A supplier to builders of gantries and handling robots needs a brushless servo motor with a terminal box. The builders bolt it to their gearboxes and slides and run it from their own cabinet drives. Axes stop, hold and reverse all day, in dusty air with oil splash, at up to 40 °C. There is no air or coolant supply at the axis. Fitters must be able to connect the cable and reset the feedback without taking the motor apart.

The maker is a motor works. It lays windings in by hand, and tooling must pay for itself over about 6,000 motors.

| Need | Target or limit |
|---|---|
| Continuous stall torque, on a machine's plate | 11 Nm |
| Peak torque | 30 Nm |
| Top speed | 6,000 rpm |
| Supply | drive on 230 V mains, 325 V DC link |
| Back EMF, peak between phases | 44 V per 1,000 rpm |
| Load across the middle of the shaft end | 700 N; 20,000 h bearing life at 3,000 rpm |
| Rotor inertia | at most 17 kg cm² |
| Cogging | at most 0.2 Nm |
| Body across | at most 160 mm square |
| Length behind flange face | at most 360 mm |
| Height above shaft axis | at most 150 mm |
| Mass | at most 22 kg |
| Protection | IP65; IP64 at the shaft |
| Mounting | pilot and bolt circle of IEC FF165: 130 j6 × 3.5, four 11 mm holes on 165 mm, screws from behind |
| Shaft end | 24 k6 × 50, plain, M8 centre |
| Power cable | 16 mm across, screened, four 4 mm² cores with bare ends |
| Signals | two-pole resolver; overheating contact; 17-way plug for an MS3102 shell 20 |
| Volume | 2,000 a year |
| Works cost | below €600 |

---

**What the ratings ask for**

At 6,000 rpm the back EMF is 6 × 44 = 264 V, which leaves 61 V of the DC link to drive current. 44 V peak between phases is 18.0 V rms per phase at 104.7 rad/s, so the motor gives 3 × 18.0 / 104.7 = 0.515 Nm per ampere. With cool magnets, stall takes 21.4 A and peak torque 58 A. Three cases govern: heat at stall, magnets flying off at top speed, and 700 N on the shaft end.

**Decisions**

1. **Six poles on a 96 mm stack.** The stator is 122 mm across with a 71 mm bore. At 11 Nm the shear on the bore is 11 / (2π × 0.0355² × 0.096) = 14.5 kPa, modest enough for a motor without a fan. With an estimated 0.75 T in the gap, half a pole's flux puts 0.75 × 37.2 × 5/6 / 2 / 8.6 = 1.35 T in the 8.6 mm of iron behind the slots. Four poles would put 2.0 T there and saturate it. Eight would raise the frequency at top speed from 300 to 400 Hz, and the iron loss with it.

2. **Nine coils in 18 slots.** Each has 14 turns of seven 0.9 mm wires. The copper is 4.45 mm², so stall runs at 4.8 A/mm². The 14 turns fill about 49 % of the room left for a coil, which hands can still lay in. A phase of three 225 g coils has about 0.096 Ω hot, so stall loses 3 × 21.4² × 0.096 = 132 W. Hot magnets are about a tenth weaker, which raises that to 132 / 0.9² = 163 W. A thermal switch on one coil of each phase opens at 150 °C.

3. **A stepped rotor against cogging.** Eighteen slots cog every 20°. Four packs, each turned 5° from the last, spread the magnets over that period. Skewed magnets would do the same but are special parts. The cost aim favours 24 plain arcs of one size and two lamination shapes, turned over for the front packs.

4. **A light core and a glass band.** The core gives 8.4 kg cm², the magnets 4.0, and the shaft, rings and small parts about 2.5: 15 in all. Without its six lightening holes it would be over 17. At 6,000 rpm each magnet pulls with 0.0153 × 0.033 × 628² = 199 N. If the glue let go, the band would carry 6 × 199 / 2π / (0.25 × 24) = 32 MPa, which is low for glass tape. The running gap outside the band is 0.75 mm.

5. **An extruded housing, shrunk on.** A cast tube would need four tie-bolt holes drilled 193 mm deep. An extrusion in 6063-T6 brings them in its corner ribs, with the cooling ribs. The stator's 0.22 mm of interference falls to about 0.07 mm with the housing at 135 °C and the stack at 140 °C. That is estimated to hold over 1,000 Nm, so there is no key.

6. **A neck behind the flange.** The body's corners reach 83.5 mm from the axis and the mounting holes lie at 82.5 mm, so a straight body would cover them. Making the whole body 126 mm across its diagonals would leave 2 mm round the stator. Instead only the front shield narrows, to 126 mm, which leaves 19.5 mm from screw centre to neck. The price is 42 mm of length.

7. **Front bearing fixed, rear bearing sliding.** The load sits 46.5 mm ahead of the 6205, and the bearings are 236.5 mm apart. The front one carries 700 × 283 / 236.5 = 838 N, or 853 N with the rotor's weight. With 14 kN of capacity it lasts (14,000 / 853)³ million turns, about 24,500 h at 3,000 rpm. Fixing the front keeps the shaft end in place. Over a 100 K rise the frame outgrows the shaft by about 0.26 mm, which the rear 6004 follows under a 75 N wave washer. The C45 shaft bends at 20 MPa at its circlip groove, before the notch effect; even four times that, 80 MPa, is far under the roughly 250 MPa that C45 bears in reversed bending.

8. **Resolver behind a web.** It sits on the shaft's tail behind the rear bearing. Three clamps let it be turned to electrical zero with only the cover off. Signal wires end in keyed plugs on the web, and the motor leads pass a window in it.

9. **Terminal box on the rear housing.** On the ribbed housing it would need a pad milled through the ribs. Here the leads rise straight through a grommet. The joint slopes at 20°: the front wall stays high enough for gland and receptacle, and the rear wall drops to 15.7 mm, so the earth screws can be reached. The box stands on a rubber gasket, and its screws and washers are no sure earth path, so a 4 mm² lead bonds it to the frame.

10. **Seals.** One O-ring size, 123 × 2 in fluoro-rubber, serves the front shield, the rear housing and the cover with 25 % squeeze. A lip seal with its spring toward the machine keeps oil out. Inside the pilot, no screw hole opens to the oil.

**Making**

- Front shield, rear housing, cover and box: A356, gravity die cast and machined. Four large pressure dies would be hard to repay over 6,000 motors. The shield's neck needs a sand core.
- Lid: A380, pressure die cast. It is small, and its sloping joint comes finished from the die.
- Housing: sawn, bored from both ends, drilled.
- Shaft: turned, keyway milled, seal track hardened, seats ground.
- Laminations: M400-50A, stamped, welded into packs.
- Slot liners, wedges and barriers: die cut, drawn in plain PET; the laminate of PET film and aramid paper that class F needs isn't in the model yet. Gaskets: die cut.
- Balance rings and resolver clamps: turned. Keeper and rating plate: laser cut. Tie bolts: cold headed.
- Bought: bearings (2Z C3, high-temperature grease), magnets, resolver, seals, switches, connectors, terminal block, gland, hot-surface sign and screws.

**Assembly and service**

1. Weld the stator pack; line, wind, wedge and lace it; add the switches; varnish.
2. Fit the front bearing and its keeper in the shield.
3. Press the first ring onto the shaft and fit the key, which that ring could not pass; then press on the four packs and the second ring. Glue and band the magnets, balance, magnetise.
4. Press on the rear bearing, then the front end; add the circlip from the front.
5. Shrink the housing onto the stator. Guide the rotor in. Add wave washer, rear housing and tie bolts.
6. Press in the shaft seal; fit the resolver, its clamps, the sockets and the bonding lead.
7. Screw on the box; fit the receptacle, plug in its wires, fit terminal block and gland, and wire up.
8. Set the resolver, test, close cover and lid, pin on the plate, stick the hot-surface sign on the cover.

In service the lid opens the terminals. The cover comes off under the box, pushed off its O-ring by its own screws in two jacking holes.

**Check against the brief**

| Target | Verdict |
|---|---|
| 11 Nm at stall | to be tested on a plate in 40 °C air, behind a guard too, and in the worst rotor position, where one phase carries √2 × 21.4 / 0.9 = 33.6 A; 163 W copper loss with hot magnets |
| 30 Nm peak | to be tested: it takes 58 A in short bursts, and a drive limit of 57 A would give only 57 × 0.515 = 29.4 Nm. The drive's peak limit is therefore 70 A, for 70 × 0.515 × 0.9 = 32.4 Nm with hot magnets; torque and hot magnets are to be tested at that current |
| 6,000 rpm on a 325 V DC link | 264 V at no load; under load to be tested |
| 44 V per 1,000 rpm | to be tested |
| 700 N, 20,000 h | fatigue life met, about 24,500 h; grease life to be tested |
| Inertia | met, about 15 of 17 kg cm² |
| Cogging | to be tested |
| Across | met, under 144 mm over the plate's pins; limit 160 |
| Length, height | met, 324 and 132 mm against 360 and 150 |
| Mass | met, under 20 kg of 22: stator about 6, rotor 4, housing and castings 7, the rest 1 |
| IP65, IP64 at shaft | to be tested, plug mated |
| Flange and shaft end | met: pilot 130 j6 × 3.5, four 11 mm holes on 165 mm; shaft 24 k6 × 50, M8 centre |
| Cable and signals | met; gland takes 13 to 20 mm, terminals 10 mm², and the shell 20 receptacle has 17 pins |
| Volume | the tooling suits it; hand winding time to be tested |
| Cost | not costed: parts, labour and tooling must be added up against €600 before release; served by plain magnets, two rotor laminations, gravity dies and one O-ring size |

Weak spots, with grease and slot insulation still open:

- 11 Nm does not last to top speed. I estimate 9 Nm at 6,000 rpm on a plate and 4 Nm in free air.
- Bearing seats may reach 110 to 130 °C, which is hard on grease. Its life at 130 °C must be worked out against the 20,000 h; if it falls short, the bearings need a longer-lived grease or cooler seats.
- Even class F slot insulation, once the laminate replaces the drawn PET, works near its limit when the winding nears 150 °C; its life needs an ageing test.
- The tie bolts' ends leave 35 mm behind the flange for a mounting screw with its head.

What I don't accept is that the frame round the bearing seats would burn a hand. So a hot-surface sign, 50 mm a side, is stuck to the rear cover, and each motor must ship with a manual, not yet written, that has the builders guard it with open mesh wherever people can reach it. Whether they will fit that guard is still to be asked. The 11 Nm must be tested behind such a guard. The manual must also set the drive's peak limit at 70 A.

design.py (build123d, millimetres) builds the pieces and their assembly, and ends with product, the parts list, where each made piece names the folder of its shop programs. Its other words: bodies: what moves as one, the first standing still; joins: how the copies of a body hold; joints: a tree, each at 0 in the pose drawn; cables: drawn only; order: each copy with the way it comes from, and how far; show: about six seconds of the product at work; in_place: wound, tied or threaded where it sits; yearly: how many are made in a year; spec: the ratings, loads, sizes and flows of such a product; drives: what moves each axis. Part 1 of 2:

FILE: design.py
"""Brushless servo motor, 142 frame: six poles, 11 Nm, 44 V per 1000 rpm, with resolver and terminal box."""
import math

from build123d import *


# Round pieces are built along their own Z, with Y up. Stations (_X) count rearward from the flange face.

# ---- Frame
FRAME = 142  # across the flats
AXIS_Z = FRAME / 2
CORNER_D = 167  # circle that cuts the body's corners
FLANGE_T, FLANGE_R = 12, 14
BOLT_PCD, BOLT_D = 165, 11  # IEC 60072 flange FF165
PILOT_D, PILOT_H = 130, 3.5  # IEC 60072 pilot, j6
NECK_D, NECK_FLATS, NECK_RIB, NECK_BLEND = 132, 126, 8, 1.5
COLLAR_X, HOUSING_X, REAR_X, COVER_X, END_X = 54, 65, 258, 304, 314
HOUSING_L, REAR_L, COVER_T = REAR_X - HOUSING_X, COVER_X - REAR_X, END_X - COVER_X
TIE_PCD, TIE_HOLE, TIE_L, TIE_THREAD_L = 151, 6.6, 250, 28  # four M6 bolts of class 8.8 through the corner ribs, tightened to 4 Nm; their ends stand out of the collar
TIE_D, TIE_SHANK_D, TIE_HEAD_D, TIE_KEY, TIE_SOCKET = 6, 5.35, 10, 5, 3.3  # head as ISO 4762; the slim shank stretches as the frame warms
TIE_SINK_D, TIE_SINK = 11, 7
DOWEL_AT, DOWEL_D, DOWEL_SLIP_D, DOWEL_L, DOWEL_HOLE = (27, 64.5), 3, 3.3, 10, 6  # clocks each shield
LEAD_IN = 0.5
DRAFT, EDGE_DRAFT, DIE_DRAFT = 2, 1, 1.5  # of hollows, of the front shield's rims, and of the cover, the lid and posts

# ---- Spigots and their O-rings
REGISTER_D, SPIGOT_PLAY, SPIGOT_L = 126, 0.1, 8
SPIGOT_D = REGISTER_D - SPIGOT_PLAY
CORD, GROOVE_D, GROOVE_W, GROOVE_AT = 2, 123, 2.7, 2  # O-ring 123 x 2; the groove starts GROOVE_AT from the joint

# ---- Ribbed housing
TUBE_D = 142.4
LAND, FIN = (22, 32), (40.5, 43.5)  # from the middle of a face
CORNER_RIB, ROOT_R, TIP_R = 14, 1.5, 0.8
TUBE_BORE, HEAD_ROOM_D = 118, 120  # as extruded, and as bored round the front winding head, where it forms the stator's shoulder
REGISTER_L = SPIGOT_L + 1
PLATE_X, PLATE_L, PLATE_H, PLATE_T, PLATE_EDGE = 110.5, 79, 58, 0.5, 3.2
PIN_D, PIN_L, PIN_HOLE_DEPTH = 2, 4, 5

# ---- Front shield, inside
RECESS_D, RECESS_X, FRONT_WALL_X = 118, 3, 15  # a hub on the shaft's shoulder runs clear of the recess and the seal
ROOM_D = 110  # inside the spigots
HUB_D, HUB_RIB, HUB_RIB_X, HUB_RIBS = 80, 6, 25, 6
SEAL_OD, SEAL_W, SEAL_STOP_D, CLIP_ROOM_D, CLIP_ROOM_X = 40, 7, 36, 46, 11.5  # the circlip passes the seal's stop
FRONT_BEARING, FRONT_BEARING_X = (25, 52, 15), 14  # 6205
KEEPER_X = FRONT_BEARING_X + FRONT_BEARING[2]
KEEPER_D, KEEPER_BORE, KEEPER_T, KEEPER_PCD, KEEPER_PLAY = 74, 44, 5, 63, 0.4  # three M4 from inside, before the shaft goes in
KEEPER_FLOOR_X = KEEPER_X - 0.3  # the keeper bears on the outer ring
HUB_X = KEEPER_X + 2  # the hub's rim is the keeper's pilot
M4_HOLE, M4_SINK_D = 4.5, 8

# ---- Stator
SLOTS, POLES, SHEET, SHEETS = 18, 6, 0.5, 192
STACK_X, STACK_L = 110, SHEET * SHEETS
STACK_MID, STACK_END = STACK_X + STACK_L / 2, STACK_X + STACK_L
# Each pack of laminations is stacked under pressure to its height, within half a sheet, and welded; the count of sheets is nominal
# The housing is shrunk on at 190 C. With it at 135 C and the stack at 140 C, 0.07 of the fit is left, which holds over 1000 Nm
STATOR_D, STATOR_TIGHT, STATOR_BORE = 122, 0.22, 71
WELDS, WELD_GROOVE_R, WELD_GROOVE = 6, 2.5, 1.3  # the seams lie in grooves behind every third tooth, under the fit
TOOTH, SLOT_MOUTH, SLOT_FROM, SLOT_TO, SLOT_R = 6, 2.5, 37, 52.5, 2.5
LINER_T, CUFF, WEDGE_T, WEDGE_W = 0.25, 3, 0.75, 6.2
LIP_GAP, LIP_R = 2.2, 0.5  # the liner's lips cover the tooth tips and the wedge laps each by 2: 3 mm of creepage from wire to iron
WEDGE_FROM = SLOT_FROM + LINER_T
SLOT_PITCH = 360 / SLOTS
COILS = SLOTS // 2
COIL_FROM, COIL_TO, COIL_R = WEDGE_FROM + WEDGE_T, SLOT_TO - LINER_T, 2.4
# A winding head: angle, radius, height over the stack, tilt, radial depth and width of the bundle
HEAD = [(0, 48.5, 8, 0, 12, 10), (1.5, 53, 13.5, 15, 9.2, 11), (6, 53, 19.5, 45, 9.2, 11.5), (14, 53, 23.5, 75, 9.2, 11.5), (22, 53, 24.5, 88, 9.2, 11.5),
        (30, 48, 25, 90, 9.2, 11.5), (38, 43, 24.5, 92, 9.2, 11.5), (46, 43, 23.5, 105, 9.2, 11.5), (53, 43, 19.5, 135, 9.2, 11.5), (58.5, 43, 13.5, 165, 9.2, 11), (60, 44, 8, 180, 11.5, 9.5)]
BARRIER_R, BARRIER_W, BARRIER_FROM, BARRIER_TO = 47.8, 13, 15, 27  # between two coils where they cross
LACING_FROM, LACING_TO, LACING_LOW, LACING_HIGH = 38, 58, 13.5, 28.5
SWITCH_D, SWITCH_T, SWITCH_L, HEAD_H = 9, 4.5, 15, 30.8
SWITCH_COILS = (-1, 0, 1)  # three neighbouring coils, one of each phase, carry a thermal switch

# ---- Rotor
SHAFT_END_D, SHAFT_END_L = 24, 50  # IEC 60072 shaft end, k6, with its shoulder in the plane of the flange
UNDERCUT_D, UNDERCUT_W = 23.6, 2  # before the shoulder
END_THREAD, END_PITCH, END_TAP = 8, 1.25, (19, 25)  # DIN 332-2 D M8 centre, to draw a hub on and keep it; depth of thread and drill
END_DRILL, END_SINK_D, END_SINK, END_CONE_D = 6.8, 8.4, 6, 12.2
JOURNAL_TIGHT = 0.01  # k5
CLIP_GROOVE_D, CLIP_GROOVE_W, CLIP_T = 23.9, 1.3, 1.2  # DIN 471 25 x 1.2
FRONT_BODY_D, SHOULDER_D, SHOULDER_L, REAR_BODY_D, REAR_SHOULDER_D, REAR_SHOULDER_L = 31, 36, 6, 29, 26, 8
CORE_BORE, RING_TIGHT, CORE_TIGHT, CORE_D = 30, 0.07, 0.05, 63  # the rings stay tight when hot, and the keyed packs at the die's scatter
LIGHT_D, LIGHT_PCD = 11.5, 46.5  # lightening holes
RING_D, RING_T = 62, 6  # drilled to balance; they stay under the magnets
SEAT_X, SEAT_END_X = STACK_X - RING_T, STACK_END + RING_T + 4  # the rear ring is pressed up to the packs, wherever they end
KEY_W, KEY_H, KEY_L, KEYWAY_DEPTH, KEY_NOTCH = 8, 7, 90, 4, 18.3  # DIN 6885 A
KEY_TURN = 30  # between two lightening holes
MAGNET_T, MAGNET_ARC, MAGNET_L = 3, 50, 23.6  # shorter than the shortest pack
PACKS, SKEW = 4, 5  # each pack of the core carries a ring of magnets, a step further round than the last
PACK_SHEETS, PACK_L = SHEETS // PACKS, STACK_L / PACKS
PACK_TURNS = [(k - (PACKS - 1) / 2) * SKEW for k in range(PACKS)]
RIB_W, RIB_H, RIB_GROOVE_R = 5.3, 0.8, 1  # ribs between the poles place each magnet within 0.1; the pack's seams lie in their grooves
BAND_T = 0.25
REAR_BEARING, REAR_BEARING_X = (20, 42, 12), 252  # 6004
REAR_SEAT_D = REAR_BEARING[1] + 0.02  # G6: the outer ring slides as the frame warms
WAVE_OD, WAVE_ID, WAVE_T, WAVE_H = 41.6, 35, 0.5, 2
WAVE_X = REAR_BEARING_X + REAR_BEARING[2]
TAIL_D, TAIL_PLAY, TAIL_THREAD, TAIL_PITCH, TAIL_END_X, RELIEF_D, RELIEF_W = 15, 0.02, 12, 1, 308, 10.4, 2
CENTRE_D = 5  # the tail's centre hole, for grinding

# ---- Resolver, size 21: its housing is 2.062 inches, 52.37 across
RESOLVER_X, RESOLVER_D, RESOLVER_L, RESOLVER_BORE, RESOLVER_ROTOR_D = 272, 52.4, 26, 33, 32.2
RESOLVER_PLAY, RESOLVER_GROOVE_D, RESOLVER_SEAT = 0.03, 47, 14
CLAMP_PCD, CLAMP_D, CLAMP_T, CLAMP_HUB_D, CLAMP_H, M3_HOLE = 60, 12, 2, 7, 4, 3.4
HEEL_D, CLAMP_RELIEF = 68, 0.5  # each clamp bridges from the hub's rim to the resolver's groove
TAIL_SHOULDER_X = RESOLVER_X + RESOLVER_L - 0.5  # the nut bears on the resolver's rotor

# ---- Rear housing and cover, inside (from the housing's end face)
WEB_FROM, WEB_TO, LEAD_ROOM_D, REAR_ROOM_D, REAR_HUB_D, RESOLVER_HUB_D, SHAFT_WAY_D = 4, 12, 112, 121, 56, 72, 34
REAR_HUB_FROM, REAR_HUB_TO = -7, RESOLVER_X - REAR_X + RESOLVER_SEAT
WINDOW_R, WINDOW_W, WINDOW_L = 45, 10, 26  # the motor leads pass the web
LEAD_WAY_X, LEAD_WAY_D = 283, 20  # up into the terminal box
COVER_PCD, COVER_TURN, COVER_SINK, COVER_SPIGOT_L = 149, 35, 4.5, 6  # four M4
COVER_WALL, COVER_ROOM_D, COVER_EDGE_R = 4.5, 116, 2
SIGN_D, SIGN_R, SIGN_T = 58, 3, 0.2  # the hot-surface sign on the cover: circle through its corners, their radius, thickness
JACK_TURN = 55  # two M4 outside the O-ring, in which the cover's own screws push it off
FITTINGS_R = 48  # the frame's earth boss and the signal connectors stand on the web
BOND_TURN, BOND_LUG_TURN, BOND_BOSS_D, BOND_Z = 143, 30, 12, WEB_TO + 8
# Keyed and latched wire-to-wire connectors with two rows of contacts
PLUG_PITCH, PLUG_WALL, PLUG_H, SOCKET_L, PLUG_L, PLUG_NOSE = 3, 1, 8, 17, 7, 7
LATCH_W, LATCH_T, LATCH_L, LATCH_BARB = 3, 0.8, 7, 0.5
PEG_D, PEG_PLAY, PEG_AT, PEG_W, PEG_SLIT, PEG_BARB, PEG_NOSE = 4, 0.1, -SOCKET_L / 2, 3, 1.4, 0.4, 3  # a socket's split peg snaps through the web
RESOLVER_PLUG_TURN, SWITCH_PLUG_TURN = -15, 45

# ---- Terminal box; its own origin is the foot of its front face
BOX_X, BOX_Z, BOX_L, BOX_W, BOX_H, BOX_R = 224, 145, 100, 90, 58, 5.5
FRONT_H, LEDGE, SLOPE = 50.5, 4.5, 20
BOX_WALL, BOX_FRONT, BOX_FLOOR = 3.5, 9, 3.5
GASKET_T, SPACER = 2, (6.4, 12, 1.6)  # ISO 7089 washers in the gasket stop its squeeze at 20 %
GASKET_SET, SPACER_ROOM_D = SPACER[2], SPACER[1] + 1  # the rubber has room to bulge
PAD_FROM, PAD_TO, PAD_W = REAR_X + 2 - BOX_X, COVER_X - 2 - BOX_X, 74
PAD_H = BOX_Z - FRAME - GASKET_SET
BOX_SCREWS = [(x - BOX_X, y) for x in (269, 293) for y in (-27, 27)]  # four M5, tightened to 4.5 Nm
M5_HOLE, GROMMET_ROOM_D, GROMMET_T = 5.5, 28, 1.5
LIP_H, LID_INSET, LID_REAR_INSET, LID_EDGE_R, LID_TOP, LID_ROOM_INSET, TONGUE, TONGUE_PLAY = 5, 1.5, 2.5, 4, 3, 5.6, 2.5, 0.5
LID_SCREWS = [(11, BOX_W / 2 - BOX_R), (BOX_L - BOX_R, BOX_R - BOX_W / 2)]
LID_SEAT, LID_SEAT_R, SCALLOP_R = 6, 4.8, 5.5
LID_GASKET_T, LID_GAP, STOP_D, LID_BOSS_R = 2, 1.4, 7.4, 8  # the sponge is glued to the lid; a stop round each screw squeezes it by a third; it passes inside the stops
ENTRY_Y, ENTRY_Z = 22, 25.5
GLAND_THREAD, GLAND_PITCH, GLAND_AF, GLAND_TL, GLAND_BORE = 32, 1.5, 40, 8, 25  # M32 x 1.5
CABLE_D, SLEEVE_D = 16, 18
SHELL_D, SHELL_L, SHELL_FLANGE, SHELL_FLANGE_T, SHELL_SCREWS = 31.75, 20.5, 38.1, 3.2, 29.4  # MS3102 shell 20, 1 1/4-18 UNEF
SHELL_BACK_D, SHELL_BACK_L, SHELL_HOLE, SHELL_GASKET_T, SHELL_GASKET_SET = 28.5, 10, 29, 2, 1.7
SHELL_HOLE_L = 20  # through the wall and out past the lid screw's boss
# The thermoset terminal block for U, V and W
BLOCK_POLES, BLOCK_PITCH = 3, 12
BLOCK_L, BLOCK_W, BLOCK_H, BLOCK_WALL = 38, 23, 21, 2.5  # its width lies along the wires
BLOCK_TUBE, BLOCK_BORE = 7.3, 5  # the brass tubes
BLOCK_SCREW, BLOCK_HEAD, BLOCK_SY = 4, 6.4, 6  # the clamp screws: thread, head, and place along the wires
BLOCK_FIXING, BLOCK_FOOT_W, BLOCK_FOOT_T = 48, 10, 4  # the fixing screws stand on feet beyond the poles, over 10 mm of creepage from live brass
BLOCK_WIRE_Z = BLOCK_WALL + BLOCK_TUBE / 2
BLOCK_AT, BLOCK_Z = (36, -10), 18
BLOCK_SCREWS = [(BLOCK_AT[0], BLOCK_AT[1] + k * BLOCK_FIXING / 2) for k in (-1, 1)]
POST_D = 8.5
EARTHS, EARTH_LUG_TURNS = [(87, 12), (87, 30)], (-90, -130)  # one screw for the cable's earth core, one for the lead to the frame
EARTH_Z, EARTH_BOSS_D = 15, 10
LUG_W, LUG_T, LUG_L, LUG_TUBE, LUG_BARREL, LOCK_T = 8.5, 1.7, 20, 4.8, 7, 1.2
SHELL_TAP, BLOCK_TAP, EARTH_TAP, LID_TAP = (6, 7), (9.5, 11), (10, 12), (10, 11.3)  # depth of thread and drill
LID_SPOT_D, LID_SPOT = 5, 1.2  # each lid screw's hole starts on a level spot face in the sloping joint, under the lid's stop

UP = (Align.CENTER, Align.CENTER, Align.MIN)
DOWN = (Align.CENTER, Align.CENTER, Align.MAX)


def tan(degrees):
    return math.tan(math.radians(degrees))


def polar(radius, degrees):
    return radius * math.cos(math.radians(degrees)), radius * math.sin(math.radians(degrees))


def ring_of(diameter, count, start):
    return [polar(diameter / 2, start + k * 360 / count) for k in range(count)]


TIES, COVER_SCREWS = ring_of(TIE_PCD, 4, 45), ring_of(COVER_PCD, 4, COVER_TURN)
KEEPER_SCREWS, CLAMPS = ring_of(KEEPER_PCD, 3, 90), ring_of(CLAMP_PCD, 3, 30)
JACKS, BOND_AT = ring_of(COVER_PCD, 2, JACK_TURN), polar(FITTINGS_R, BOND_TURN)
# A connector lies along the web, with its plug toward the top (the resolver's) or away from it (the switches')
ON_WEB = [Rot(0, 0, turn) * Pos(FITTINGS_R, 0, WEB_TO) * Rot(0, 0, way) * Pos((SOCKET_L - PLUG_L) / 2, 0) for turn, way in ((RESOLVER_PLUG_TURN, 90), (SWITCH_PLUG_TURN, -90))]
PEGS = [tuple((place * Pos(PEG_AT, 0)).position)[:2] for place in ON_WEB]
PLATE_PINS = [(i * (PLATE_L / 2 - PLATE_EDGE), j * (PLATE_H / 2 - PLATE_EDGE)) for i in (-1, 1) for j in (-1, 1)]
SHELL_HOLES = [(i * SHELL_SCREWS / 2, j * SHELL_SCREWS / 2) for i in (-1, 1) for j in (-1, 1)]


# ================================================================ Shared sketches and features
def section(*points):
    """A half section of (diameter, z) corners, to be revolved about Z."""
    with BuildSketch(Plane.XZ) as sketch:
        Polygon(*[(d / 2, z) for d, z in points], align=None)
    return sketch.sketch


def body_outline(grown=0.0, z=0.0):
    with BuildSketch(Plane.XY.offset(z)) as sketch:
        Rectangle(FRAME + 2 * grown, FRAME + 2 * grown)
        Circle(CORNER_D / 2 + grown, mode=Mode.INTERSECT)
    return sketch.sketch


def spigot(face, way, length):
    """Corners of a spigot with its O-ring groove and lead-in, from the joint's face outward."""
    steps = [(SPIGOT_D, 0), (SPIGOT_D, GROOVE_AT), (GROOVE_D, GROOVE_AT), (GROOVE_D, GROOVE_AT + GROOVE_W), (SPIGOT_D, GROOVE_AT + GROOVE_W),
             (SPIGOT_D, length - LEAD_IN), (SPIGOT_D - 2 * LEAD_IN, length)]
    return [(d, face + way * z) for d, z in steps]


def blind_hole(d, depth):
    """A hole down from the origin, with a drill's point."""
    with BuildPart() as hole:
        revolve(section((0, 0), (d, 0), (d, -depth), (0, -depth - d / 2 / tan(59))), Axis.Z)
    return hole.part


TAPPED = {3: (2.5, 7.5, 9), 4: (3.3, 12, 13.5), 5: (4.2, 11, 12.5), END_THREAD: (END_DRILL, *END_TAP)}  # size: tap drill, depth of the thread and of the drill


def tapped_hole(size, depths=None):
    drill, thread, depth = TAPPED[size] if depths is None else (TAPPED[size][0], *depths)
    with BuildPart() as hole:
        add(blind_hole(drill, depth))
        Cylinder(size / 2, thread, align=DOWN)
    return hole.part


# ================================================================ Front shield
def front_shield_skin(stock=0.0):
    """Flange, neck and collar. The edges of flange and collar lean away from the neck, by their draft."""
    lean = tan(EDGE_DRAFT)
    with BuildPart() as skin:
        with BuildSketch(Plane.XY.offset(FLANGE_T)):
            RectangleRounded(FRAME, FRAME, FLANGE_R)
        extrude(amount=FLANGE_T + stock, dir=(0, 0, -1), taper=EDGE_DRAFT)
        loft([body_outline(0, COLLAR_X), body_outline(-lean * (HOUSING_X - COLLAR_X + stock), HOUSING_X + stock)], ruled=True)
        with BuildSketch(Plane.XY.offset(FLANGE_T)) as neck:
            Circle(NECK_D / 2)
            Rectangle(NECK_FLATS, NECK_FLATS, rotation=45, mode=Mode.INTERSECT)  # room for the bolts
        extrude(amount=COLLAR_X - FLANGE_T)
        fillet(skin.edges().filter_by(Plane.XY).filter_by(lambda e: math.hypot((e @ 0.5).X, (e @ 0.5).Y) < NECK_D / 2 + 0.1), NECK_BLEND)
        with BuildSketch(Plane.XY.offset(FLANGE_T)) as ribs:
            add(neck.sketch_local)
            Rectangle(FRAME, NECK_RIB)
            Rectangle(NECK_RIB, FRAME)
            fillet(ribs.vertices().filter_by(lambda v: min(abs(v.X), abs(v.Y)) < NECK_RIB and max(abs(v.X), abs(v.Y)) < NECK_D / 2), 2)
            fillet(ribs.vertices().filter_by(lambda v: max(abs(v.X), abs(v.Y)) > FRAME / 2 - 0.1), 1)
        extrude(amount=COLLAR_X - FLANGE_T)
    return skin.part


def front_shield_room(hub_x=HUB_X):
    """The hollow of the neck, round the bearing's hub and its ribs."""
    mouth = HOUSING_X + SPIGOT_L
    with BuildPart() as room:
        with BuildSketch(Plane.XZ) as half:
            Polygon((0, hub_x), (HUB_D / 2 - (hub_x - HUB_X) * tan(DRAFT), hub_x), (HUB_D / 2 + (HUB_X - FRONT_WALL_X) * tan(DRAFT), FRONT_WALL_X),
                    (ROOM_D / 2 - (mouth - FRONT_WALL_X) * tan(DRAFT), FRONT_WALL_X), (ROOM_D / 2 + 10 * tan(DRAFT), mouth + 10), (0, mouth + 10), align=None)
            fillet(half.vertices().group_by(Axis.Y)[0], 3)
        revolve(axis=Axis.Z)
        for k in range(HUB_RIBS):
            with BuildSketch(Plane.YZ.rotated((0, 0, k * 360 / HUB_RIBS)).offset(HUB_D / 2 - 3)) as rib:
                foot = HUB_RIB / 2 + (HUB_RIB_X - FRONT_WALL_X + 1) * tan(DRAFT)
                Polygon((-foot, FRONT_WALL_X - 1), (foot, FRONT_WALL_X - 1), (HUB_RIB / 2, HUB_RIB_X), (-HUB_RIB / 2, HUB_RIB_X), align=None)
                fillet(rib.vertices().group_by(Axis.Y)[-1], 2)
            extrude(amount=(ROOM_D - HUB_D) / 2 + 5, mode=Mode.SUBTRACT)
    return room.part


# Seal seat, seal stop, circlip room, bearing seat and the keeper's pilot
FRONT_BORE = [(SEAL_OD + 2 * LEAD_IN, RECESS_X), (SEAL_OD, RECESS_X + LEAD_IN), (SEAL_OD, RECESS_X + SEAL_W + 0.3), (SEAL_STOP_D, RECESS_X + SEAL_W + 0.3), (SEAL_STOP_D, CLIP_ROOM_X),
              (CLIP_ROOM_D, CLIP_ROOM_X), (CLIP_ROOM_D, FRONT_BEARING_X), (FRONT_BEARING[1], FRONT_BEARING_X), (FRONT_BEARING[1], KEEPER_FLOOR_X - LEAD_IN), (FRONT_BEARING[1] + 2 * LEAD_IN, KEEPER_FLOOR_X),
              (KEEPER_D + KEEPER_PLAY, KEEPER_FLOOR_X), (KEEPER_D + KEEPER_PLAY, HUB_X - LEAD_IN), (KEEPER_D + KEEPER_PLAY + 2 * LEAD_IN, HUB_X)]


def make_front_shield():
    with BuildPart() as shield:
        add(front_shield_skin())
        revolve(section((0, -PILOT_H), (PILOT_D - 2 * LEAD_IN, -PILOT_H), (PILOT_D, LEAD_IN - PILOT_H), (PILOT_D, 0), (0, 0)), Axis.Z)
        revolve(section((0, HOUSING_X), *spigot(HOUSING_X, 1, SPIGOT_L), (0, HOUSING_X + SPIGOT_L)), Axis.Z)
        add(front_shield_room(), mode=Mode.SUBTRACT)
        revolve(section((0, -PILOT_H), (RECESS_D, -PILOT_H), (RECESS_D, RECESS_X), *FRONT_BORE, (0, HUB_X)), Axis.Z, mode=Mode.SUBTRACT)
        with PolarLocations(BOLT_PCD / 2, 4, 45):
            Cylinder(BOLT_D / 2, FLANGE_T, align=UP, mode=Mode.SUBTRACT)
        with Locations(*[(x, y, COLLAR_X - 1) for x, y in TIES]):
            Cylinder(TIE_D / 2, HOUSING_X - COLLAR_X + 1, align=UP, mode=Mode.SUBTRACT)  # M6
        with Locations(*[(x, y, KEEPER_FLOOR_X) for x, y in KEEPER_SCREWS]):
            add(tapped_hole(4), mode=Mode.SUBTRACT)
        with Locations((*DOWEL_AT, HOUSING_X)):
            add(blind_hole(DOWEL_SLIP_D, DOWEL_HOLE), mode=Mode.SUBTRACT)
    return shield.part


def make_bearing_keeper():
    with BuildPart() as keeper:
        with BuildSketch():
            Circle(KEEPER_D / 2)
            Circle(KEEPER_BORE / 2, mode=Mode.SUBTRACT)
            with Locations(*KEEPER_SCREWS):
                Circle(M4_HOLE / 2, mode=Mode.SUBTRACT)
        extrude(amount=KEEPER_T)
    return keeper.part


# ================================================================ Ribbed housing
def housing_profile():
    with BuildSketch() as profile:
        Circle(TUBE_D / 2)
        for inner, outer in (LAND, FIN):
            with GridLocations(inner + outer, 0, 2, 1):
                Rectangle(outer - inner, FRAME)
            with GridLocations(0, inner + outer, 1, 2):
                Rectangle(FRAME, outer - inner)
        Rectangle(CORNER_D + 2, CORNER_RIB, rotation=45)
        Rectangle(CORNER_D + 2, CORNER_RIB, rotation=-45)
        add(body_outline(), mode=Mode.INTERSECT)
        on_tube = lambda v: abs(math.hypot(v.X, v.Y) - TUBE_D / 2) < 0.01
        beside_corner = lambda v: min(abs(v.X), abs(v.Y)) > FIN[1] - 0.01
        fillet(profile.vertices().filter_by(lambda v: math.hypot(v.X, v.Y) > TUBE_D / 2 + 1 and min(abs(v.X), abs(v.Y)) > LAND[0] - 1), TIP_R)
        fillet(profile.vertices().filter_by(lambda v: on_tube(v) and LAND[0] - 1 < min(abs(v.X), abs(v.Y)) < FIN[0] + 1), ROOT_R)
        fillet(profile.vertices().filter_by(lambda v: on_tube(v) and beside_corner(v)), TIP_R)
        Circle(TUBE_BORE / 2, mode=Mode.SUBTRACT)
        with Locations(*TIES):
            Circle(TIE_HOLE / 2, mode=Mode.SUBTRACT)
    return profile.sketch


def register(face, way, length):
    """Corners of a register's bore, with a lead-in of 20 degrees for the O-ring."""
    return [(REGISTER_D + 2 * 1.4 * tan(20), face), (REGISTER_D, face + way * 1.4), (REGISTER_D, face + way * length)]


HEAD_ROOM = [*register(0, 1, REGISTER_L), (HEAD_ROOM_D, REGISTER_L), (HEAD_ROOM_D, STACK_X - HOUSING_X + 1)]
STATOR_SEAT = [*register(HOUSING_L, -1, REGISTER_L), (STATOR_D + 2 * LEAD_IN, HOUSING_L - REGISTER_L), (STATOR_D, HOUSING_L - REGISTER_L - LEAD_IN), (STATOR_D, STACK_X - HOUSING_X)]


def make_ribbed_housing():
    with BuildPart() as housing:
        extrude(housing_profile(), amount=HOUSING_L)
        revolve(section((0, 0), *HEAD_ROOM, (0, HEAD_ROOM[-1][1])), Axis.Z, mode=Mode.SUBTRACT)
        revolve(section((0, HOUSING_L), *STATOR_SEAT, (0, STACK_X - HOUSING_X)), Axis.Z, mode=Mode.SUBTRACT)
        with Locations(Location((*DOWEL_AT, 0), (180, 0, 0)), Location((*DOWEL_AT, HOUSING_L))):
            add(blind_hole(DOWEL_D, DOWEL_HOLE), mode=Mode.SUBTRACT)
        with Locations(*[Location((-FRAME / 2, v, PLATE_X - HOUSING_X + u), (0, -90, 0)) for u, v in PLATE_PINS]):
            add(blind_hole(PIN_D, PIN_HOLE_DEPTH), mode=Mode.SUBTRACT)
    return housing.part


TIE_HEAD = [(TIE_SHANK_D, -0.3), (TIE_SHANK_D + 0.6, 0), (TIE_HEAD_D, 0), (TIE_HEAD_D, TIE_D - LEAD_IN), (TIE_HEAD_D - 2 * LEAD_IN, TIE_D), (0, TIE_D)]


def make_tie_bolt():
    thread_from = TIE_THREAD_L - TIE_L
    with BuildPart() as bolt:
        revolve(section((0, -TIE_L), (TIE_D, -TIE_L), (TIE_D, thread_from), (TIE_SHANK_D, thread_from), *TIE_HEAD), Axis.Z)
        with BuildSketch(Plane.XY.offset(TIE_D)):
            RegularPolygon(TIE_KEY / 2, 6, major_radius=False)
        extrude(amount=-TIE_SOCKET, mode=Mode.SUBTRACT)
    return bolt.part


def make_rating_plate():
    with BuildPart() as plate:
        with BuildSketch():
            RectangleRounded(PLATE_L, PLATE_H, 1)
            with Locations(*PLATE_PINS):
                Circle(2.3 / 2, mode=Mode.SUBTRACT)
        extrude(amount=PLATE_T)
    return plate.part


# ================================================================ Rear housing and cover
def lead_window():
    with BuildPart() as window:
        with BuildSketch(Plane.XY.offset(WEB_TO + 4)):
            with Locations((0, WINDOW_R)):
                SlotOverall(WINDOW_L, WINDOW_W)
        extrude(amount=WEB_TO - WEB_FROM + 8, dir=(0, 0, -1), taper=DRAFT)
    return window.part


def rear_rooms(hub_from=REAR_HUB_FROM, hub_to=REAR_HUB_TO, boss_to=BOND_Z):
    """The hollows on both sides of the web, round the hubs and the earth boss, and the window between them."""
    with BuildPart() as rooms:
        for hub_d, hub_z, web, mouth_d, mouth in ((REAR_HUB_D, hub_from, WEB_FROM, LEAD_ROOM_D, -SPIGOT_L), (RESOLVER_HUB_D, hub_to, WEB_TO, REAR_ROOM_D, REAR_L)):
            out = mouth + math.copysign(10, mouth)
            with BuildSketch(Plane.XZ) as half:
                Polygon((0, hub_z), (hub_d / 2, hub_z), (hub_d / 2 + abs(web - hub_z) * tan(DRAFT), web), (mouth_d / 2 - abs(web - mouth) * tan(DRAFT), web),
                        (mouth_d / 2 + 10 * tan(DRAFT), out), (0, out), align=None)
                fillet(half.vertices().filter_by(lambda v: abs(v.Y - web) < 0.01), 3)
            revolve(axis=Axis.Z)
        with Locations((*BOND_AT, WEB_TO)):
            Cone(BOND_BOSS_D / 2 + (BOND_Z - WEB_TO) * tan(3), BOND_BOSS_D / 2 - (boss_to - BOND_Z) * tan(3), boss_to - WEB_TO, align=UP, mode=Mode.SUBTRACT)
        add(lead_window())
    return rooms.part


# Bearing seat, wave washer's shoulder, resolver seat and the relief under its clamps
REAR_BORE = [(REAR_SEAT_D + 2 * LEAD_IN, REAR_HUB_FROM), (REAR_SEAT_D, REAR_HUB_FROM + LEAD_IN), (REAR_SEAT_D, WAVE_X + WAVE_H - REAR_X), (SHAFT_WAY_D, WAVE_X + WAVE_H - REAR_X),
             (SHAFT_WAY_D, RESOLVER_X - REAR_X), (RESOLVER_D, RESOLVER_X - REAR_X), (RESOLVER_D, REAR_HUB_TO - CLAMP_RELIEF - LEAD_IN), (RESOLVER_D + 2 * LEAD_IN, REAR_HUB_TO - CLAMP_RELIEF),
             (HEEL_D - 2, REAR_HUB_TO - CLAMP_RELIEF), (HEEL_D, REAR_HUB_TO)]


def make_rear_housing():
    top = lambda x, y: Location((y, FRAME / 2, x - REAR_X), (-90, 0, 0))
    with BuildPart() as housing:
        extrude(body_outline(), amount=REAR_L)
        revolve(section((0, 0), *spigot(0, -1, SPIGOT_L), (0, -SPIGOT_L)), Axis.Z)
        add(rear_rooms(), mode=Mode.SUBTRACT)
        revolve(section((0, REAR_HUB_FROM), *REAR_BORE, (0, REAR_HUB_TO)), Axis.Z, mode=Mode.SUBTRACT)
        revolve(section((0, REAR_L), *register(REAR_L, -1, COVER_SPIGOT_L + 0.5), (0, REAR_L - COVER_SPIGOT_L - 0.5)), Axis.Z, mode=Mode.SUBTRACT)
        with Locations(*[(x, y, REAR_L) for x, y in TIES]):
            Cylinder(TIE_HOLE / 2, REAR_L, align=DOWN, mode=Mode.SUBTRACT)
            Cylinder(TIE_SINK_D / 2, TIE_SINK, align=DOWN, mode=Mode.SUBTRACT)
        with Locations(*[(x, y, REAR_L) for x, y in COVER_SCREWS]):
            add(tapped_hole(4), mode=Mode.SUBTRACT)
        with Locations(*[(x, y, REAR_HUB_TO) for x, y in CLAMPS]):
            add(tapped_hole(3), mode=Mode.SUBTRACT)
        with Locations((*BOND_AT, BOND_Z)):
            add(tapped_hole(5, EARTH_TAP), mode=Mode.SUBTRACT)
        with Locations(*[(x, y, WEB_TO) for x, y in PEGS]):
            Cylinder(PEG_D / 2, WEB_TO - WEB_FROM, align=DOWN, mode=Mode.SUBTRACT)
        with Locations(Location((*DOWEL_AT, 0), (180, 0, 0))):
            add(blind_hole(DOWEL_SLIP_D, DOWEL_HOLE), mode=Mode.SUBTRACT)
        with Locations(*[top(BOX_X + x, y) for x, y in BOX_SCREWS]):
            add(tapped_hole(5), mode=Mode.SUBTRACT)
        with Locations(top(LEAD_WAY_X, 0)):
            Cylinder(LEAD_WAY_D / 2, 20, align=DOWN, mode=Mode.SUBTRACT)
    return housing.part


def cover_skin(below=0.0):
    """The cover's outside, which may run on below its joint face."""
    with BuildPart() as skin:
        loft([body_outline(below * tan(DIE_DRAFT), -below), body_outline(-COVER_T * tan(DIE_DRAFT), COVER_T)], ruled=True)
        fillet(skin.faces().sort_by(Axis.Z)[-1].edges(), COVER_EDGE_R)
    return skin.part


def cover_dish():
    """The hollow over the resolver."""
    floor, past = COVER_T - COVER_WALL, COVER_SPIGOT_L + 2
    with BuildPart() as dish:
        with Locations((0, 0, -past)):
            Cone(COVER_ROOM_D / 2 + 2 * tan(3), COVER_ROOM_D / 2 - (floor + COVER_SPIGOT_L) * tan(3), floor + past, align=UP)
        fillet(dish.faces().sort_by(Axis.Z)[-1].edges(), 3)
    return dish.part


def make_rear_cover():
    with BuildPart() as cover:
        add(cover_skin())
        revolve(section((0, 0), *spigot(0, -1, COVER_SPIGOT_L), (0, -COVER_SPIGOT_L)), Axis.Z)
        add(cover_dish(), mode=Mode.SUBTRACT)
        with Locations(*[(x, y, COVER_T) for x, y in COVER_SCREWS]):
            Cylinder(M4_HOLE / 2, COVER_T, align=DOWN, mode=Mode.SUBTRACT)
            Cylinder(M4_SINK_D / 2, COVER_SINK, align=DOWN, mode=Mode.SUBTRACT)
        with Locations(*JACKS):
            Cylinder(4 / 2, COVER_T, align=UP, mode=Mode.SUBTRACT)  # M4
    return cover.part


def make_resolver_clamp():
    with BuildPart() as clamp:
        revolve(section((M3_HOLE, 0), (CLAMP_D, 0), (CLAMP_D, CLAMP_T), (CLAMP_HUB_D, CLAMP_T), (CLAMP_HUB_D, CLAMP_H), (M3_HOLE, CLAMP_H)), Axis.Z)
    return clamp.part


# ================================================================ Stator
def slot_half(radius, inset=0.0):
    """Half a slot's width between teeth with parallel flanks."""
    return radius * tan(SLOT_PITCH / 2) - (TOOTH / 2 + inset) / math.cos(math.radians(SLOT_PITCH / 2))


def slot_body(start, inset=0.0):
    end = SLOT_TO - inset
    with BuildSketch() as slot:
        Polygon((start, -slot_half(start, inset)), (end, -slot_half(end, inset)), (end, slot_half(end, inset)), (start, slot_half(start, inset)), align=None)
        fillet(slot.vertices().group_by(Axis.X)[-1], SLOT_R - inset)
    return slot.sketch


def make_stator_lamination():
    with BuildPart() as lamination:
        with BuildSketch():
            Circle((STATOR_D + STATOR_TIGHT) / 2)
            with PolarLocations(STATOR_D / 2 + WELD_GROOVE_R - WELD_GROOVE, WELDS, SLOT_PITCH / 2):
                Circle(WELD_GROOVE_R, mode=Mode.SUBTRACT)
            Circle(STATOR_BORE / 2, mode=Mode.SUBTRACT)
            with PolarLocations(0, SLOTS):
                add(slot_body(SLOT_FROM), mode=Mode.SUBTRACT)
            with PolarLocations(STATOR_BORE / 2, SLOTS):
                Rectangle(4, SLOT_MOUTH, mode=Mode.SUBTRACT)
        extrude(amount=SHEET)
    return lamination.part


def make_slot_liner():
    with BuildPart() as liner:
        with BuildSketch():
            for inset, mode in ((0, Mode.ADD), (LINER_T, Mode.SUBTRACT)):
                with BuildSketch(mode=Mode.PRIVATE) as fold:
                    add(slot_body(SLOT_FROM + inset, inset))
                    fillet(fold.vertices().group_by(Axis.X)[0], LIP_R - inset)
                add(fold.sketch, mode=mode)
            with Locations((SLOT_FROM, 0)):
                Rectangle(4 * LINER_T, LIP_GAP, mode=Mode.SUBTRACT)
        extrude(amount=STACK_L + 2 * CUFF)
    return liner.part


def make_slot_wedge():
    with BuildPart() as wedge:
        Box(STACK_L + 2 * CUFF, WEDGE_W, WEDGE_T, align=(Align.MIN, Align.CENTER, Align.MIN))
    return wedge.part


def bundle(turn, radius, height, tilt, depth, inner_w, outer_w):
    """The section of a coil's wires."""
    along = Vector(*polar(math.sin(math.radians(tilt)), turn + 90), math.cos(math.radians(tilt)))
    with BuildSketch(Plane((*polar(radius, turn), height), x_dir=(*polar(1, turn), 0), z_dir=along)) as wires:
        Polygon((-depth / 2, -inner_w / 2), (depth / 2, -outer_w / 2), (depth / 2, outer_w / 2), (-depth / 2, inner_w / 2), align=None)
        fillet(wires.vertices(), COIL_R)
    return wires.sketch


def make_coil():
    """14 turns of 7 x 0.9 mm over three slots. Its heads start outside one neighbour and end inside the other."""
    # The wires are drawn as one solid bundle
    in_slot = lambda turn, height, tilt: bundle(turn, (COIL_FROM + COIL_TO) / 2, height, tilt, COIL_TO - COIL_FROM, 2 * slot_half(COIL_FROM, LINER_T), 2 * slot_half(COIL_TO, LINER_T))
    half, span = STACK_L / 2, 3 * SLOT_PITCH
    with BuildPart() as coil:
        loft([in_slot(0, half + CUFF + 0.5, 0), *[bundle(a, r, half + h, tilt, depth, w, w) for a, r, h, tilt, depth, w in HEAD], in_slot(span, half + CUFF + 0.5, 180)])
        for turn in (0, span):
            extrude(in_slot(turn, 0, 0), amount=half + CUFF + 0.5)
        mirror(about=Plane.XY)
    return coil.part


def make_phase_barrier():
    with BuildPart() as barrier:
        with BuildSketch():
            RectangleRounded(BARRIER_TO - BARRIER_FROM, BARRIER_W, 2)
        extrude(amount=LINER_T)
    return barrier.part


def make_lacing():
    depth, height = LACING_TO - LACING_FROM, LACING_HIGH - LACING_LOW
    with BuildPart() as lacing:
        with BuildSketch(Plane.XZ):
            with Locations(((LACING_FROM + LACING_TO) / 2, 0)):
                RectangleRounded(depth + 1, height + 1, 2.5)
                RectangleRounded(depth, height, 2, mode=Mode.SUBTRACT)
        extrude(amount=1, both=True)
    return lacing.part


def make_thermal_switch():
    with BuildPart() as switch:
        Cylinder(SWITCH_D / 2, SWITCH_T, align=UP)
        fillet(switch.edges().filter_by(GeomType.CIRCLE), 1)
        with Locations((0, 0, SWITCH_T / 2)):
            Box(3, SWITCH_L, 2)  # the sleeve over its two leads
    return switch.part


# ================================================================ Rotor
FRONT_JOURNAL_D, REAR_JOURNAL_D, SEAT_D = FRONT_BEARING[0] + JOURNAL_TIGHT, REAR_BEARING[0] + JOURNAL_TIGHT, CORE_BORE + RING_TIGHT
CLIP_X = FRONT_BEARING_X - CLIP_GROOVE_W
SHAFT_FRONT = [(SHAFT_END_D - 2, -SHAFT_END_L), (SHAFT_END_D, 1 - SHAFT_END_L), (SHAFT_END_D, 0), (FRONT_JOURNAL_D - 0.2, 0), (FRONT_JOURNAL_D, 0.6), (FRONT_JOURNAL_D, KEEPER_X),
               (FRONT_BODY_D - 1, KEEPER_X), (FRONT_BODY_D, KEEPER_X + 0.5), (FRONT_BODY_D, SEAT_X - SHOULDER_L - 2.5), (SHOULDER_D, SEAT_X - SHOULDER_L)]
SHAFT_REAR = [(SHOULDER_D, SEAT_X), (SEAT_D, SEAT_X), (SEAT_D, SEAT_END_X), (REAR_BODY_D, SEAT_END_X + 2), (REAR_BODY_D, REAR_BEARING_X - REAR_SHOULDER_L - 1.5),
              (REAR_SHOULDER_D, REAR_BEARING_X - REAR_SHOULDER_L), (REAR_SHOULDER_D, REAR_BEARING_X), (REAR_JOURNAL_D, REAR_BEARING_X), (REAR_JOURNAL_D, RESOLVER_X - LEAD_IN),
              (REAR_JOURNAL_D - 2 * LEAD_IN, RESOLVER_X), (TAIL_D - TAIL_PLAY, RESOLVER_X), (TAIL_D - TAIL_PLAY, TAIL_SHOULDER_X - LEAD_IN), (TAIL_D - TAIL_PLAY - 2 * LEAD_IN, TAIL_SHOULDER_X),
              (TAIL_THREAD, TAIL_SHOULDER_X), (TAIL_THREAD, TAIL_END_X - 0.8), (TAIL_THREAD - 1.6, TAIL_END_X)]


def make_shaft():
    centre, cone = CENTRE_D / 2 / tan(30), (END_CONE_D - END_SINK_D) / 2 / tan(30)
    with BuildPart() as shaft:
        revolve(section((0, -SHAFT_END_L), *SHAFT_FRONT, *SHAFT_REAR, (CENTRE_D, TAIL_END_X), (0, TAIL_END_X - centre)), Axis.Z)
        for d, start, width in ((UNDERCUT_D, -UNDERCUT_W, UNDERCUT_W), (CLIP_GROOVE_D, CLIP_X, CLIP_GROOVE_W), (RELIEF_D, TAIL_SHOULDER_X, RELIEF_W)):
            revolve(section((d, start), (SHOULDER_D, start), (SHOULDER_D, start + width), (d, start + width)), Axis.Z, mode=Mode.SUBTRACT)
        with Locations(Location((0, 0, -SHAFT_END_L), (180, 0, 0))):
            add(tapped_hole(END_THREAD), mode=Mode.SUBTRACT)
            add(blind_hole(END_SINK_D, END_SINK), mode=Mode.SUBTRACT)
            Cone(END_SINK_D / 2, END_CONE_D / 2, cone, align=DOWN, mode=Mode.SUBTRACT)
        with BuildSketch(Plane.YZ.offset(CORE_BORE / 2 - KEYWAY_DEPTH)):
            with Locations((0, STACK_X + STACK_L / 2)):
                SlotOverall(KEY_L, KEY_W, rotation=90)
        extrude(amount=KEY_H, mode=Mode.SUBTRACT)
    return shaft.part


def make_rotor_lamination(turn=PACK_TURNS[2]):
    """For the two middle packs; turned over, it sets its poles as far the other way."""
    with BuildPart() as lamination:
        with BuildSketch():
            Circle(CORE_D / 2)
            with PolarLocations(CORE_D / 2, POLES, turn):
                Rectangle(2 * RIB_H, RIB_W)
            with PolarLocations(CORE_D / 2 + RIB_H, POLES, turn):
                Circle(RIB_GROOVE_R, mode=Mode.SUBTRACT)
            Circle((SEAT_D - CORE_TIGHT) / 2, mode=Mode.SUBTRACT)
            Rectangle(KEY_NOTCH, KEY_W + 0.04, align=(Align.MIN, Align.CENTER), mode=Mode.SUBTRACT)
            with PolarLocations(LIGHT_PCD / 2, POLES, KEY_TURN):
                Circle(LIGHT_D / 2, mode=Mode.SUBTRACT)
        extrude(amount=SHEET)
    return lamination.part


def make_outer_rotor_lamination():
    """For the two end packs: its ribs stand a step further from the key."""
    return make_rotor_lamination(PACK_TURNS[3])


RING_SECTION = [(CORE_BORE + 2 * LEAD_IN, 0), (RING_D, 0), (RING_D, RING_T - LEAD_IN), (RING_D - 2 * LEAD_IN, RING_T), (CORE_BORE + 2 * LEAD_IN, RING_T), (CORE_BORE, RING_T - LEAD_IN), (CORE_BORE, LEAD_IN)]


def make_balance_ring():
    with BuildPart() as ring:
        revolve(section(*RING_SECTION), Axis.Z)
    return ring.part


def make_magnet():
    with BuildPart() as magnet:
        revolve(section((CORE_D, 0), (CORE_D + 2 * MAGNET_T, 0), (CORE_D + 2 * MAGNET_T, MAGNET_L), (CORE_D, MAGNET_L)), Axis.Z, revolution_arc=MAGNET_ARC)
    return magnet.part


def make_tube(bore, outside, length):
    with BuildPart() as tube:
        with BuildSketch():
            Circle(outside / 2)
            Circle(bore / 2, mode=Mode.SUBTRACT)
        extrude(amount=length)
    return tube.part


def make_rotor_band():
    return make_tube(CORE_D + 2 * MAGNET_T, CORE_D + 2 * (MAGNET_T + BAND_T), STACK_L)


def make_rotor_key():
    with BuildPart() as key:
        with BuildSketch():
            SlotOverall(KEY_L, KEY_W)
        extrude(amount=KEY_H)
        chamfer(key.faces().sort_by(Axis.Z)[-1].edges(), 0.3)
    return key.part


# ================================================================ Terminal box
def joint_z(x):
    """Height of the sloping joint between box and lid."""
    return FRONT_H - (x - LEDGE) * tan(SLOPE)


def joint_plane(lift=0.0):
    return Plane((0, 0, joint_z(0) + lift), x_dir=(1, 0, -tan(SLOPE)), z_dir=(tan(SLOPE), 0, 1))


def sloping(x):
    """A length in plan, as measured along the joint."""
    return x / math.cos(math.radians(SLOPE))


def rim(front, rear, side, radius, lift=0.0):
    """A rounded outline parallel to the joint: its front from the box's front face, rear and sides set in from the box's."""
    with BuildSketch(joint_plane(lift)) as sketch:
        with Locations((sloping(front + BOX_L - rear) / 2, 0)):
            RectangleRounded(sloping(BOX_L - rear - front), BOX_W - 2 * side, radius)
    return sketch.sketch


def drafted(front, rear, side, radius, wide, narrow, draft):
    """A body between two lifts over the joint, which narrows by its draft from the first to the second."""
    lean = abs(narrow - wide) * tan(draft)
    with BuildPart() as body:
        loft([rim(front, rear, side, radius, wide), rim(front + lean, rear + lean, side + lean, radius, narrow)], ruled=True)
    return body.part


def post(diameter, top, foot, draft=DIE_DRAFT):
    with BuildPart() as cone:
        with Locations((0, 0, foot)):
            Cone(diameter / 2 + (top - foot) * tan(draft), diameter / 2, top - foot, align=UP)
    return cone.part


def box_skin(front=0.0, pad=PAD_H, lift=0.0):
    with BuildPart() as skin:
        add(drafted(-2 * BOX_R, 0, 0, BOX_R, lift, -60, 1))
        split(bisect_by=Plane.XY, keep=Keep.TOP)
        fillet(skin.faces().sort_by(Axis.Z)[0].edges(), 1.5)
        split(bisect_by=Plane.YZ.offset(front), keep=Keep.TOP)
        split(bisect_by=Plane.XY.offset(FRONT_H), keep=Keep.BOTTOM)
        with BuildSketch():
            with Locations(((PAD_FROM + PAD_TO) / 2, 0)):
                RectangleRounded(PAD_TO - PAD_FROM, PAD_W, 4)
        extrude(amount=pad, dir=(0, 0, -1), taper=3)
    return skin.part


def box_room():
    """The box's hollow, round the bosses for the lid, the terminal block and the earth screws."""
    with BuildPart() as room:
        add(drafted(BOX_FRONT - 0.1, BOX_WALL - 0.1, BOX_WALL - 0.1, 3, 4, -60, 1.2))
        split(bisect_by=Plane.XY.offset(BOX_FLOOR), keep=Keep.TOP)
        fillet(room.faces().sort_by(Axis.Z)[0].edges(), 1.5)
        for x, y in LID_SCREWS:
            with Locations((x, y)):
                add(post(2 * LID_BOSS_R, joint_z(x) + 8, 0, 1.2), mode=Mode.SUBTRACT)
        with Locations(*BLOCK_SCREWS):
            add(post(POST_D, BLOCK_Z, 0), mode=Mode.SUBTRACT)
        with BuildSketch():
            with Locations(BLOCK_AT):
                SlotOverall(BLOCK_FIXING, 4, rotation=90)
        extrude(amount=BLOCK_Z, taper=DIE_DRAFT, mode=Mode.SUBTRACT)
        with Locations(*EARTHS):
            add(post(EARTH_BOSS_D, EARTH_Z, 0), mode=Mode.SUBTRACT)
    return room.part


def on_front(y, z):
    """A place on the box's front face; Z points out of it."""
    return Location(Plane((0, y, z), x_dir=(0, -1, 0), z_dir=(-1, 0, 0)))

def make_terminal_box():
    with BuildPart() as box:
        add(box_skin())
        add(box_room(), mode=Mode.SUBTRACT)
        with Locations(on_front(-ENTRY_Y, ENTRY_Z)):
            Cylinder(GLAND_THREAD / 2, BOX_FRONT + 2, align=DOWN, mode=Mode.SUBTRACT)
        with Locations(on_front(ENTRY_Y, ENTRY_Z)):
            Cylinder(SHELL_HOLE / 2, SHELL_HOLE_L, align=DOWN, mode=Mode.SUBTRACT)
            with Locations(*SHELL_HOLES):
                add(tapped_hole(3, SHELL_TAP), mode=Mode.SUBTRACT)
        with Locations(*[(x, y, BOX_FLOOR) for x, y in BOX_SCREWS]):
            Cylinder(M5_HOLE / 2, BOX_FLOOR + PAD_H, align=DOWN, mode=Mode.SUBTRACT)
        with Locations((LEAD_WAY_X - BOX_X, 0, BOX_FLOOR)):
            Cylinder(LEAD_WAY_D / 2, GROMMET_T, align=DOWN, mode=Mode.SUBTRACT)
            with Locations((0, 0, -GROMMET_T)):
                Cylinder(GROMMET_ROOM_D / 2, BOX_FLOOR + PAD_H, align=DOWN, mode=Mode.SUBTRACT)
        with Locations(*[(x, y, BLOCK_Z) for x, y in BLOCK_SCREWS]):
            add(tapped_hole(4, BLOCK_TAP), mode=Mode.SUBTRACT)
        with Locations(*[(x, y, EARTH_Z) for x, y in EARTHS]):
            add(tapped_hole(5, EARTH_TAP), mode=Mode.SUBTRACT)
        for x, y in LID_SCREWS:
            with Locations((x, y, joint_z(x) - LID_SPOT)):
                Cylinder(LID_SPOT_D / 2, LID_SEAT, align=UP, mode=Mode.SUBTRACT)
                add(tapped_hole(4, LID_TAP), mode=Mode.SUBTRACT)
    return box.part


def lid_room():
    with BuildPart() as room:
        add(drafted(BOX_FRONT + 2.1, LID_ROOM_INSET - 0.1, LID_ROOM_INSET - 0.1, 2.5, -4, 60, DIE_DRAFT))
        split(bisect_by=Plane.XY.offset(BOX_H - LID_TOP), keep=Keep.BOTTOM)
        fillet(room.faces().sort_by(Axis.Z)[-1].edges(), 1.2)
        for x, y in LID_SCREWS:
            foot = joint_z(x) - 10
            with Locations((x, y, foot)):
                Cone(LID_BOSS_R - 0.3, LID_BOSS_R - 0.3 + 60 * tan(DRAFT), 60, align=UP, mode=Mode.SUBTRACT)
    return room.part


def lid_skin():
    inset = BOX_WALL + TONGUE_PLAY
    with BuildPart() as tongue:
        add(drafted(BOX_FRONT + TONGUE_PLAY, inset, inset, 3, LID_GAP + 1, -TONGUE, 3))
        for x, y in LID_SCREWS:
            with Locations((x, y, joint_z(x) + 8)):
                Cone(LID_BOSS_R + 1.4, LID_BOSS_R + 0.6, 20, align=DOWN, mode=Mode.SUBTRACT)
    with BuildPart() as seats:
        for x, y in LID_SCREWS:
            with Locations((x, y)):
                add(post(2 * LID_SEAT_R, joint_z(x) + LID_SEAT, joint_z(x) - 1))
        split(bisect_by=joint_plane(LID_GAP), keep=Keep.TOP)
        with Locations(*[(x, y, joint_z(x) - 3) for x, y in LID_SCREWS]):
            Cone(STOP_D / 2, STOP_D / 2 + 7 * tan(3), 7, align=UP)
        split(bisect_by=joint_plane(), keep=Keep.TOP)
    with BuildPart() as lid:
        add(drafted(LEDGE + 0.6, LID_REAR_INSET, LID_INSET, 5, LID_GAP + 1, 60, DRAFT))
        split(bisect_by=Plane.XY.offset(BOX_H), keep=Keep.BOTTOM)
        fillet(lid.faces().sort_by(Axis.Z)[-1].edges(), LID_EDGE_R)
        add(drafted(LEDGE, 0, 0, BOX_R, LID_GAP, LIP_H, DRAFT))
        for x, y in LID_SCREWS:
            seat, out = joint_z(x) + LID_SEAT, (math.copysign(10, x - BOX_L / 2), math.copysign(10, y))
            with BuildSketch(Plane.XY.offset(seat)):  # the corner is scooped out for the screw's head
                with Locations((x + out[0], y + out[1])):
                    RectangleRounded(20 + 2 * SCALLOP_R, 20 + 2 * SCALLOP_R, SCALLOP_R)
            extrude(amount=BOX_H, taper=-DIE_DRAFT, mode=Mode.SUBTRACT)
        add(seats.part)
        add(tongue.part)
    return lid.part


def make_lid():
    with BuildPart() as lid:
        add(lid_skin())
        add(lid_room(), mode=Mode.SUBTRACT)
        with Locations(*LID_SCREWS):
            Cylinder(M4_HOLE / 2, BOX_H, align=UP, mode=Mode.SUBTRACT)
    return lid.part


def make_lid_gasket():
    with BuildPart() as gasket:
        with BuildSketch():
            with Locations((sloping(LEDGE + BOX_L) / 2, 0)):
                RectangleRounded(sloping(BOX_L - LEDGE), BOX_W, BOX_R)
            with BuildSketch(mode=Mode.PRIVATE) as window:
                with Locations((sloping(BOX_FRONT + BOX_L - BOX_WALL) / 2, 0)):
                    RectangleRounded(sloping(BOX_L - BOX_WALL - BOX_FRONT), BOX_W - 2 * BOX_WALL, 3)
                with Locations(*[(sloping(x), y) for x, y in LID_SCREWS]):
                    Circle(LID_BOSS_R, mode=Mode.SUBTRACT)
            add(window.sketch, mode=Mode.SUBTRACT)
            notch = STOP_D / 2 + 0.8
            with Locations(*[(sloping(x) + math.copysign(10, x - BOX_L / 2), y + math.copysign(10, y)) for x, y in LID_SCREWS]):
                RectangleRounded(20 + 2 * notch, 20 + 2 * notch, notch, mode=Mode.SUBTRACT)
        extrude(amount=LID_GASKET_T)
    return gasket.part


def make_box_gasket():
    with BuildPart() as gasket:
        with BuildSketch():
            with Locations(((PAD_FROM + PAD_TO) / 2, 0)):
                RectangleRounded(PAD_TO - PAD_FROM, PAD_W, 4)
            with Locations(*BOX_SCREWS):
                Circle(SPACER_ROOM_D / 2, mode=Mode.SUBTRACT)
            with Locations((LEAD_WAY_X - BOX_X, 0)):
                Circle(GROMMET_ROOM_D / 2, mode=Mode.SUBTRACT)
        extrude(amount=GASKET_T)
    return gasket.part


def make_receptacle_gasket():
    with BuildPart() as gasket:
        with BuildSketch():
            RectangleRounded(SHELL_FLANGE + 0.9, SHELL_FLANGE + 0.9, 4)
            Circle(SHELL_HOLE / 2, mode=Mode.SUBTRACT)
            with Locations(*SHELL_HOLES):
                Circle(M3_HOLE / 2, mode=Mode.SUBTRACT)
        extrude(amount=SHELL_GASKET_T)
    return gasket.part


# ================================================================ Bought parts
def hexagon(across, start, height, edge):
    with BuildPart() as nut:
        with BuildSketch(Plane.XY.offset(start)):
            RegularPolygon(across / 2, 6, major_radius=False)
        extrude(amount=height)
        wide = 1.16 * across
        face = wide - 2 * edge / tan(30)
        revolve(section((0, start), (face, start), (wide, start + edge), (wide, start + height - edge), (face, start + height), (0, start + height)), Axis.Z, mode=Mode.INTERSECT)
    return nut.part


def make_nut(d, across, height):
    with BuildPart() as nut:
        add(hexagon(across, 0, height, 0.05 * across))
        Cylinder(d / 2, height, align=UP, mode=Mode.SUBTRACT)
    return nut.part


def make_cap_screw(d, length):
    head, key = {3: (5.5, 2.5), 4: (7, 3), 5: (8.5, 4)}[d]
    with BuildPart() as screw:
        revolve(section((0, -length), (0.8 * d, -length), (d, 0.1 * d - length), (d, 0), (head, 0), (head, 0.9 * d), (0.9 * head, d), (0, d)), Axis.Z)
        with BuildSketch(Plane.XY.offset(d)):
            RegularPolygon(key / 2, 6, major_radius=False)
        extrude(amount=-0.55 * d, mode=Mode.SUBTRACT)
    return screw.part


def make_pan_screw(d, length):
    head, height = {3: (5.6, 2.4), 4: (8, 3.1), 5: (9.5, 3.7)}[d]
    with BuildPart() as screw:
        Cylinder(head / 2, height, align=UP)
        fillet(screw.faces().sort_by(Axis.Z)[-1].edges(), 0.55 * height)
        revolve(section((0, -length), (0.78 * d, -length), (d, 0.12 * d - length), (d, 0), (0, 0)), Axis.Z)
        with BuildSketch(Plane.XY.offset(height)):
            Rectangle(d, 0.2 * d)
            Rectangle(0.2 * d, d)
        extrude(amount=-0.55 * height, mode=Mode.SUBTRACT)
    return screw.part


def make_warning_sign():
    """A triangle, point up; its print is not drawn."""
    with BuildPart() as sign:
        with BuildSketch() as triangle:
            Polygon(*ring_of(SIGN_D, 3, 90), align=None)
            fillet(triangle.vertices(), SIGN_R)
        extrude(amount=SIGN_T)
    return sign.part


def make_dowel():
    with BuildPart() as pin:
        Cylinder(DOWEL_D / 2, DOWEL_L, align=UP)
        chamfer(pin.edges().filter_by(GeomType.CIRCLE), 0.3)
    return pin.part


def make_grooved_pin():
    with BuildPart() as pin:
        with BuildSketch(Plane.XZ):
            with BuildLine():
                TangentArc((0, 1.2), (1.75, 0), tangent=(1, 0))
                Polyline((1.75, 0), (PIN_D / 2, 0), (PIN_D / 2, 0.6 - PIN_L), (0.38 * PIN_D, -PIN_L), (0, -PIN_L), (0, 1.2))
            make_face()
        revolve(axis=Axis.Z)
    return pin.part


def make_inner_ring(bore, outside, width):
    with BuildPart() as ring:
        add(make_tube(bore, bore + 0.32 * (outside - bore), width))
        with Locations((0, 0, width / 2)):
            Torus((bore + outside) / 4, 0.13 * (outside - bore) + 0.05, mode=Mode.SUBTRACT)  # raceway
    return ring.part


def make_outer_ring(bore, outside, width):
    """The outer ring with the track of its balls, and the shields, which lie below its faces."""
    gap, ring = bore + 0.34 * (outside - bore), outside - 0.3 * (outside - bore)
    with BuildPart() as bearing:
        revolve(section((gap, 0.3), (ring, 0.3), (ring, 0), (outside, 0), (outside, width), (ring, width), (ring, width - 0.3), (gap, width - 0.3)), Axis.Z)
        with Locations((0, 0, width / 2)):
            Torus((bore + outside) / 4, 0.13 * (outside - bore))
    return bearing.part


def make_o_ring():
    with BuildPart() as ring:
        Torus((GROOVE_D + CORD) / 2, CORD / 2)
    return ring.part
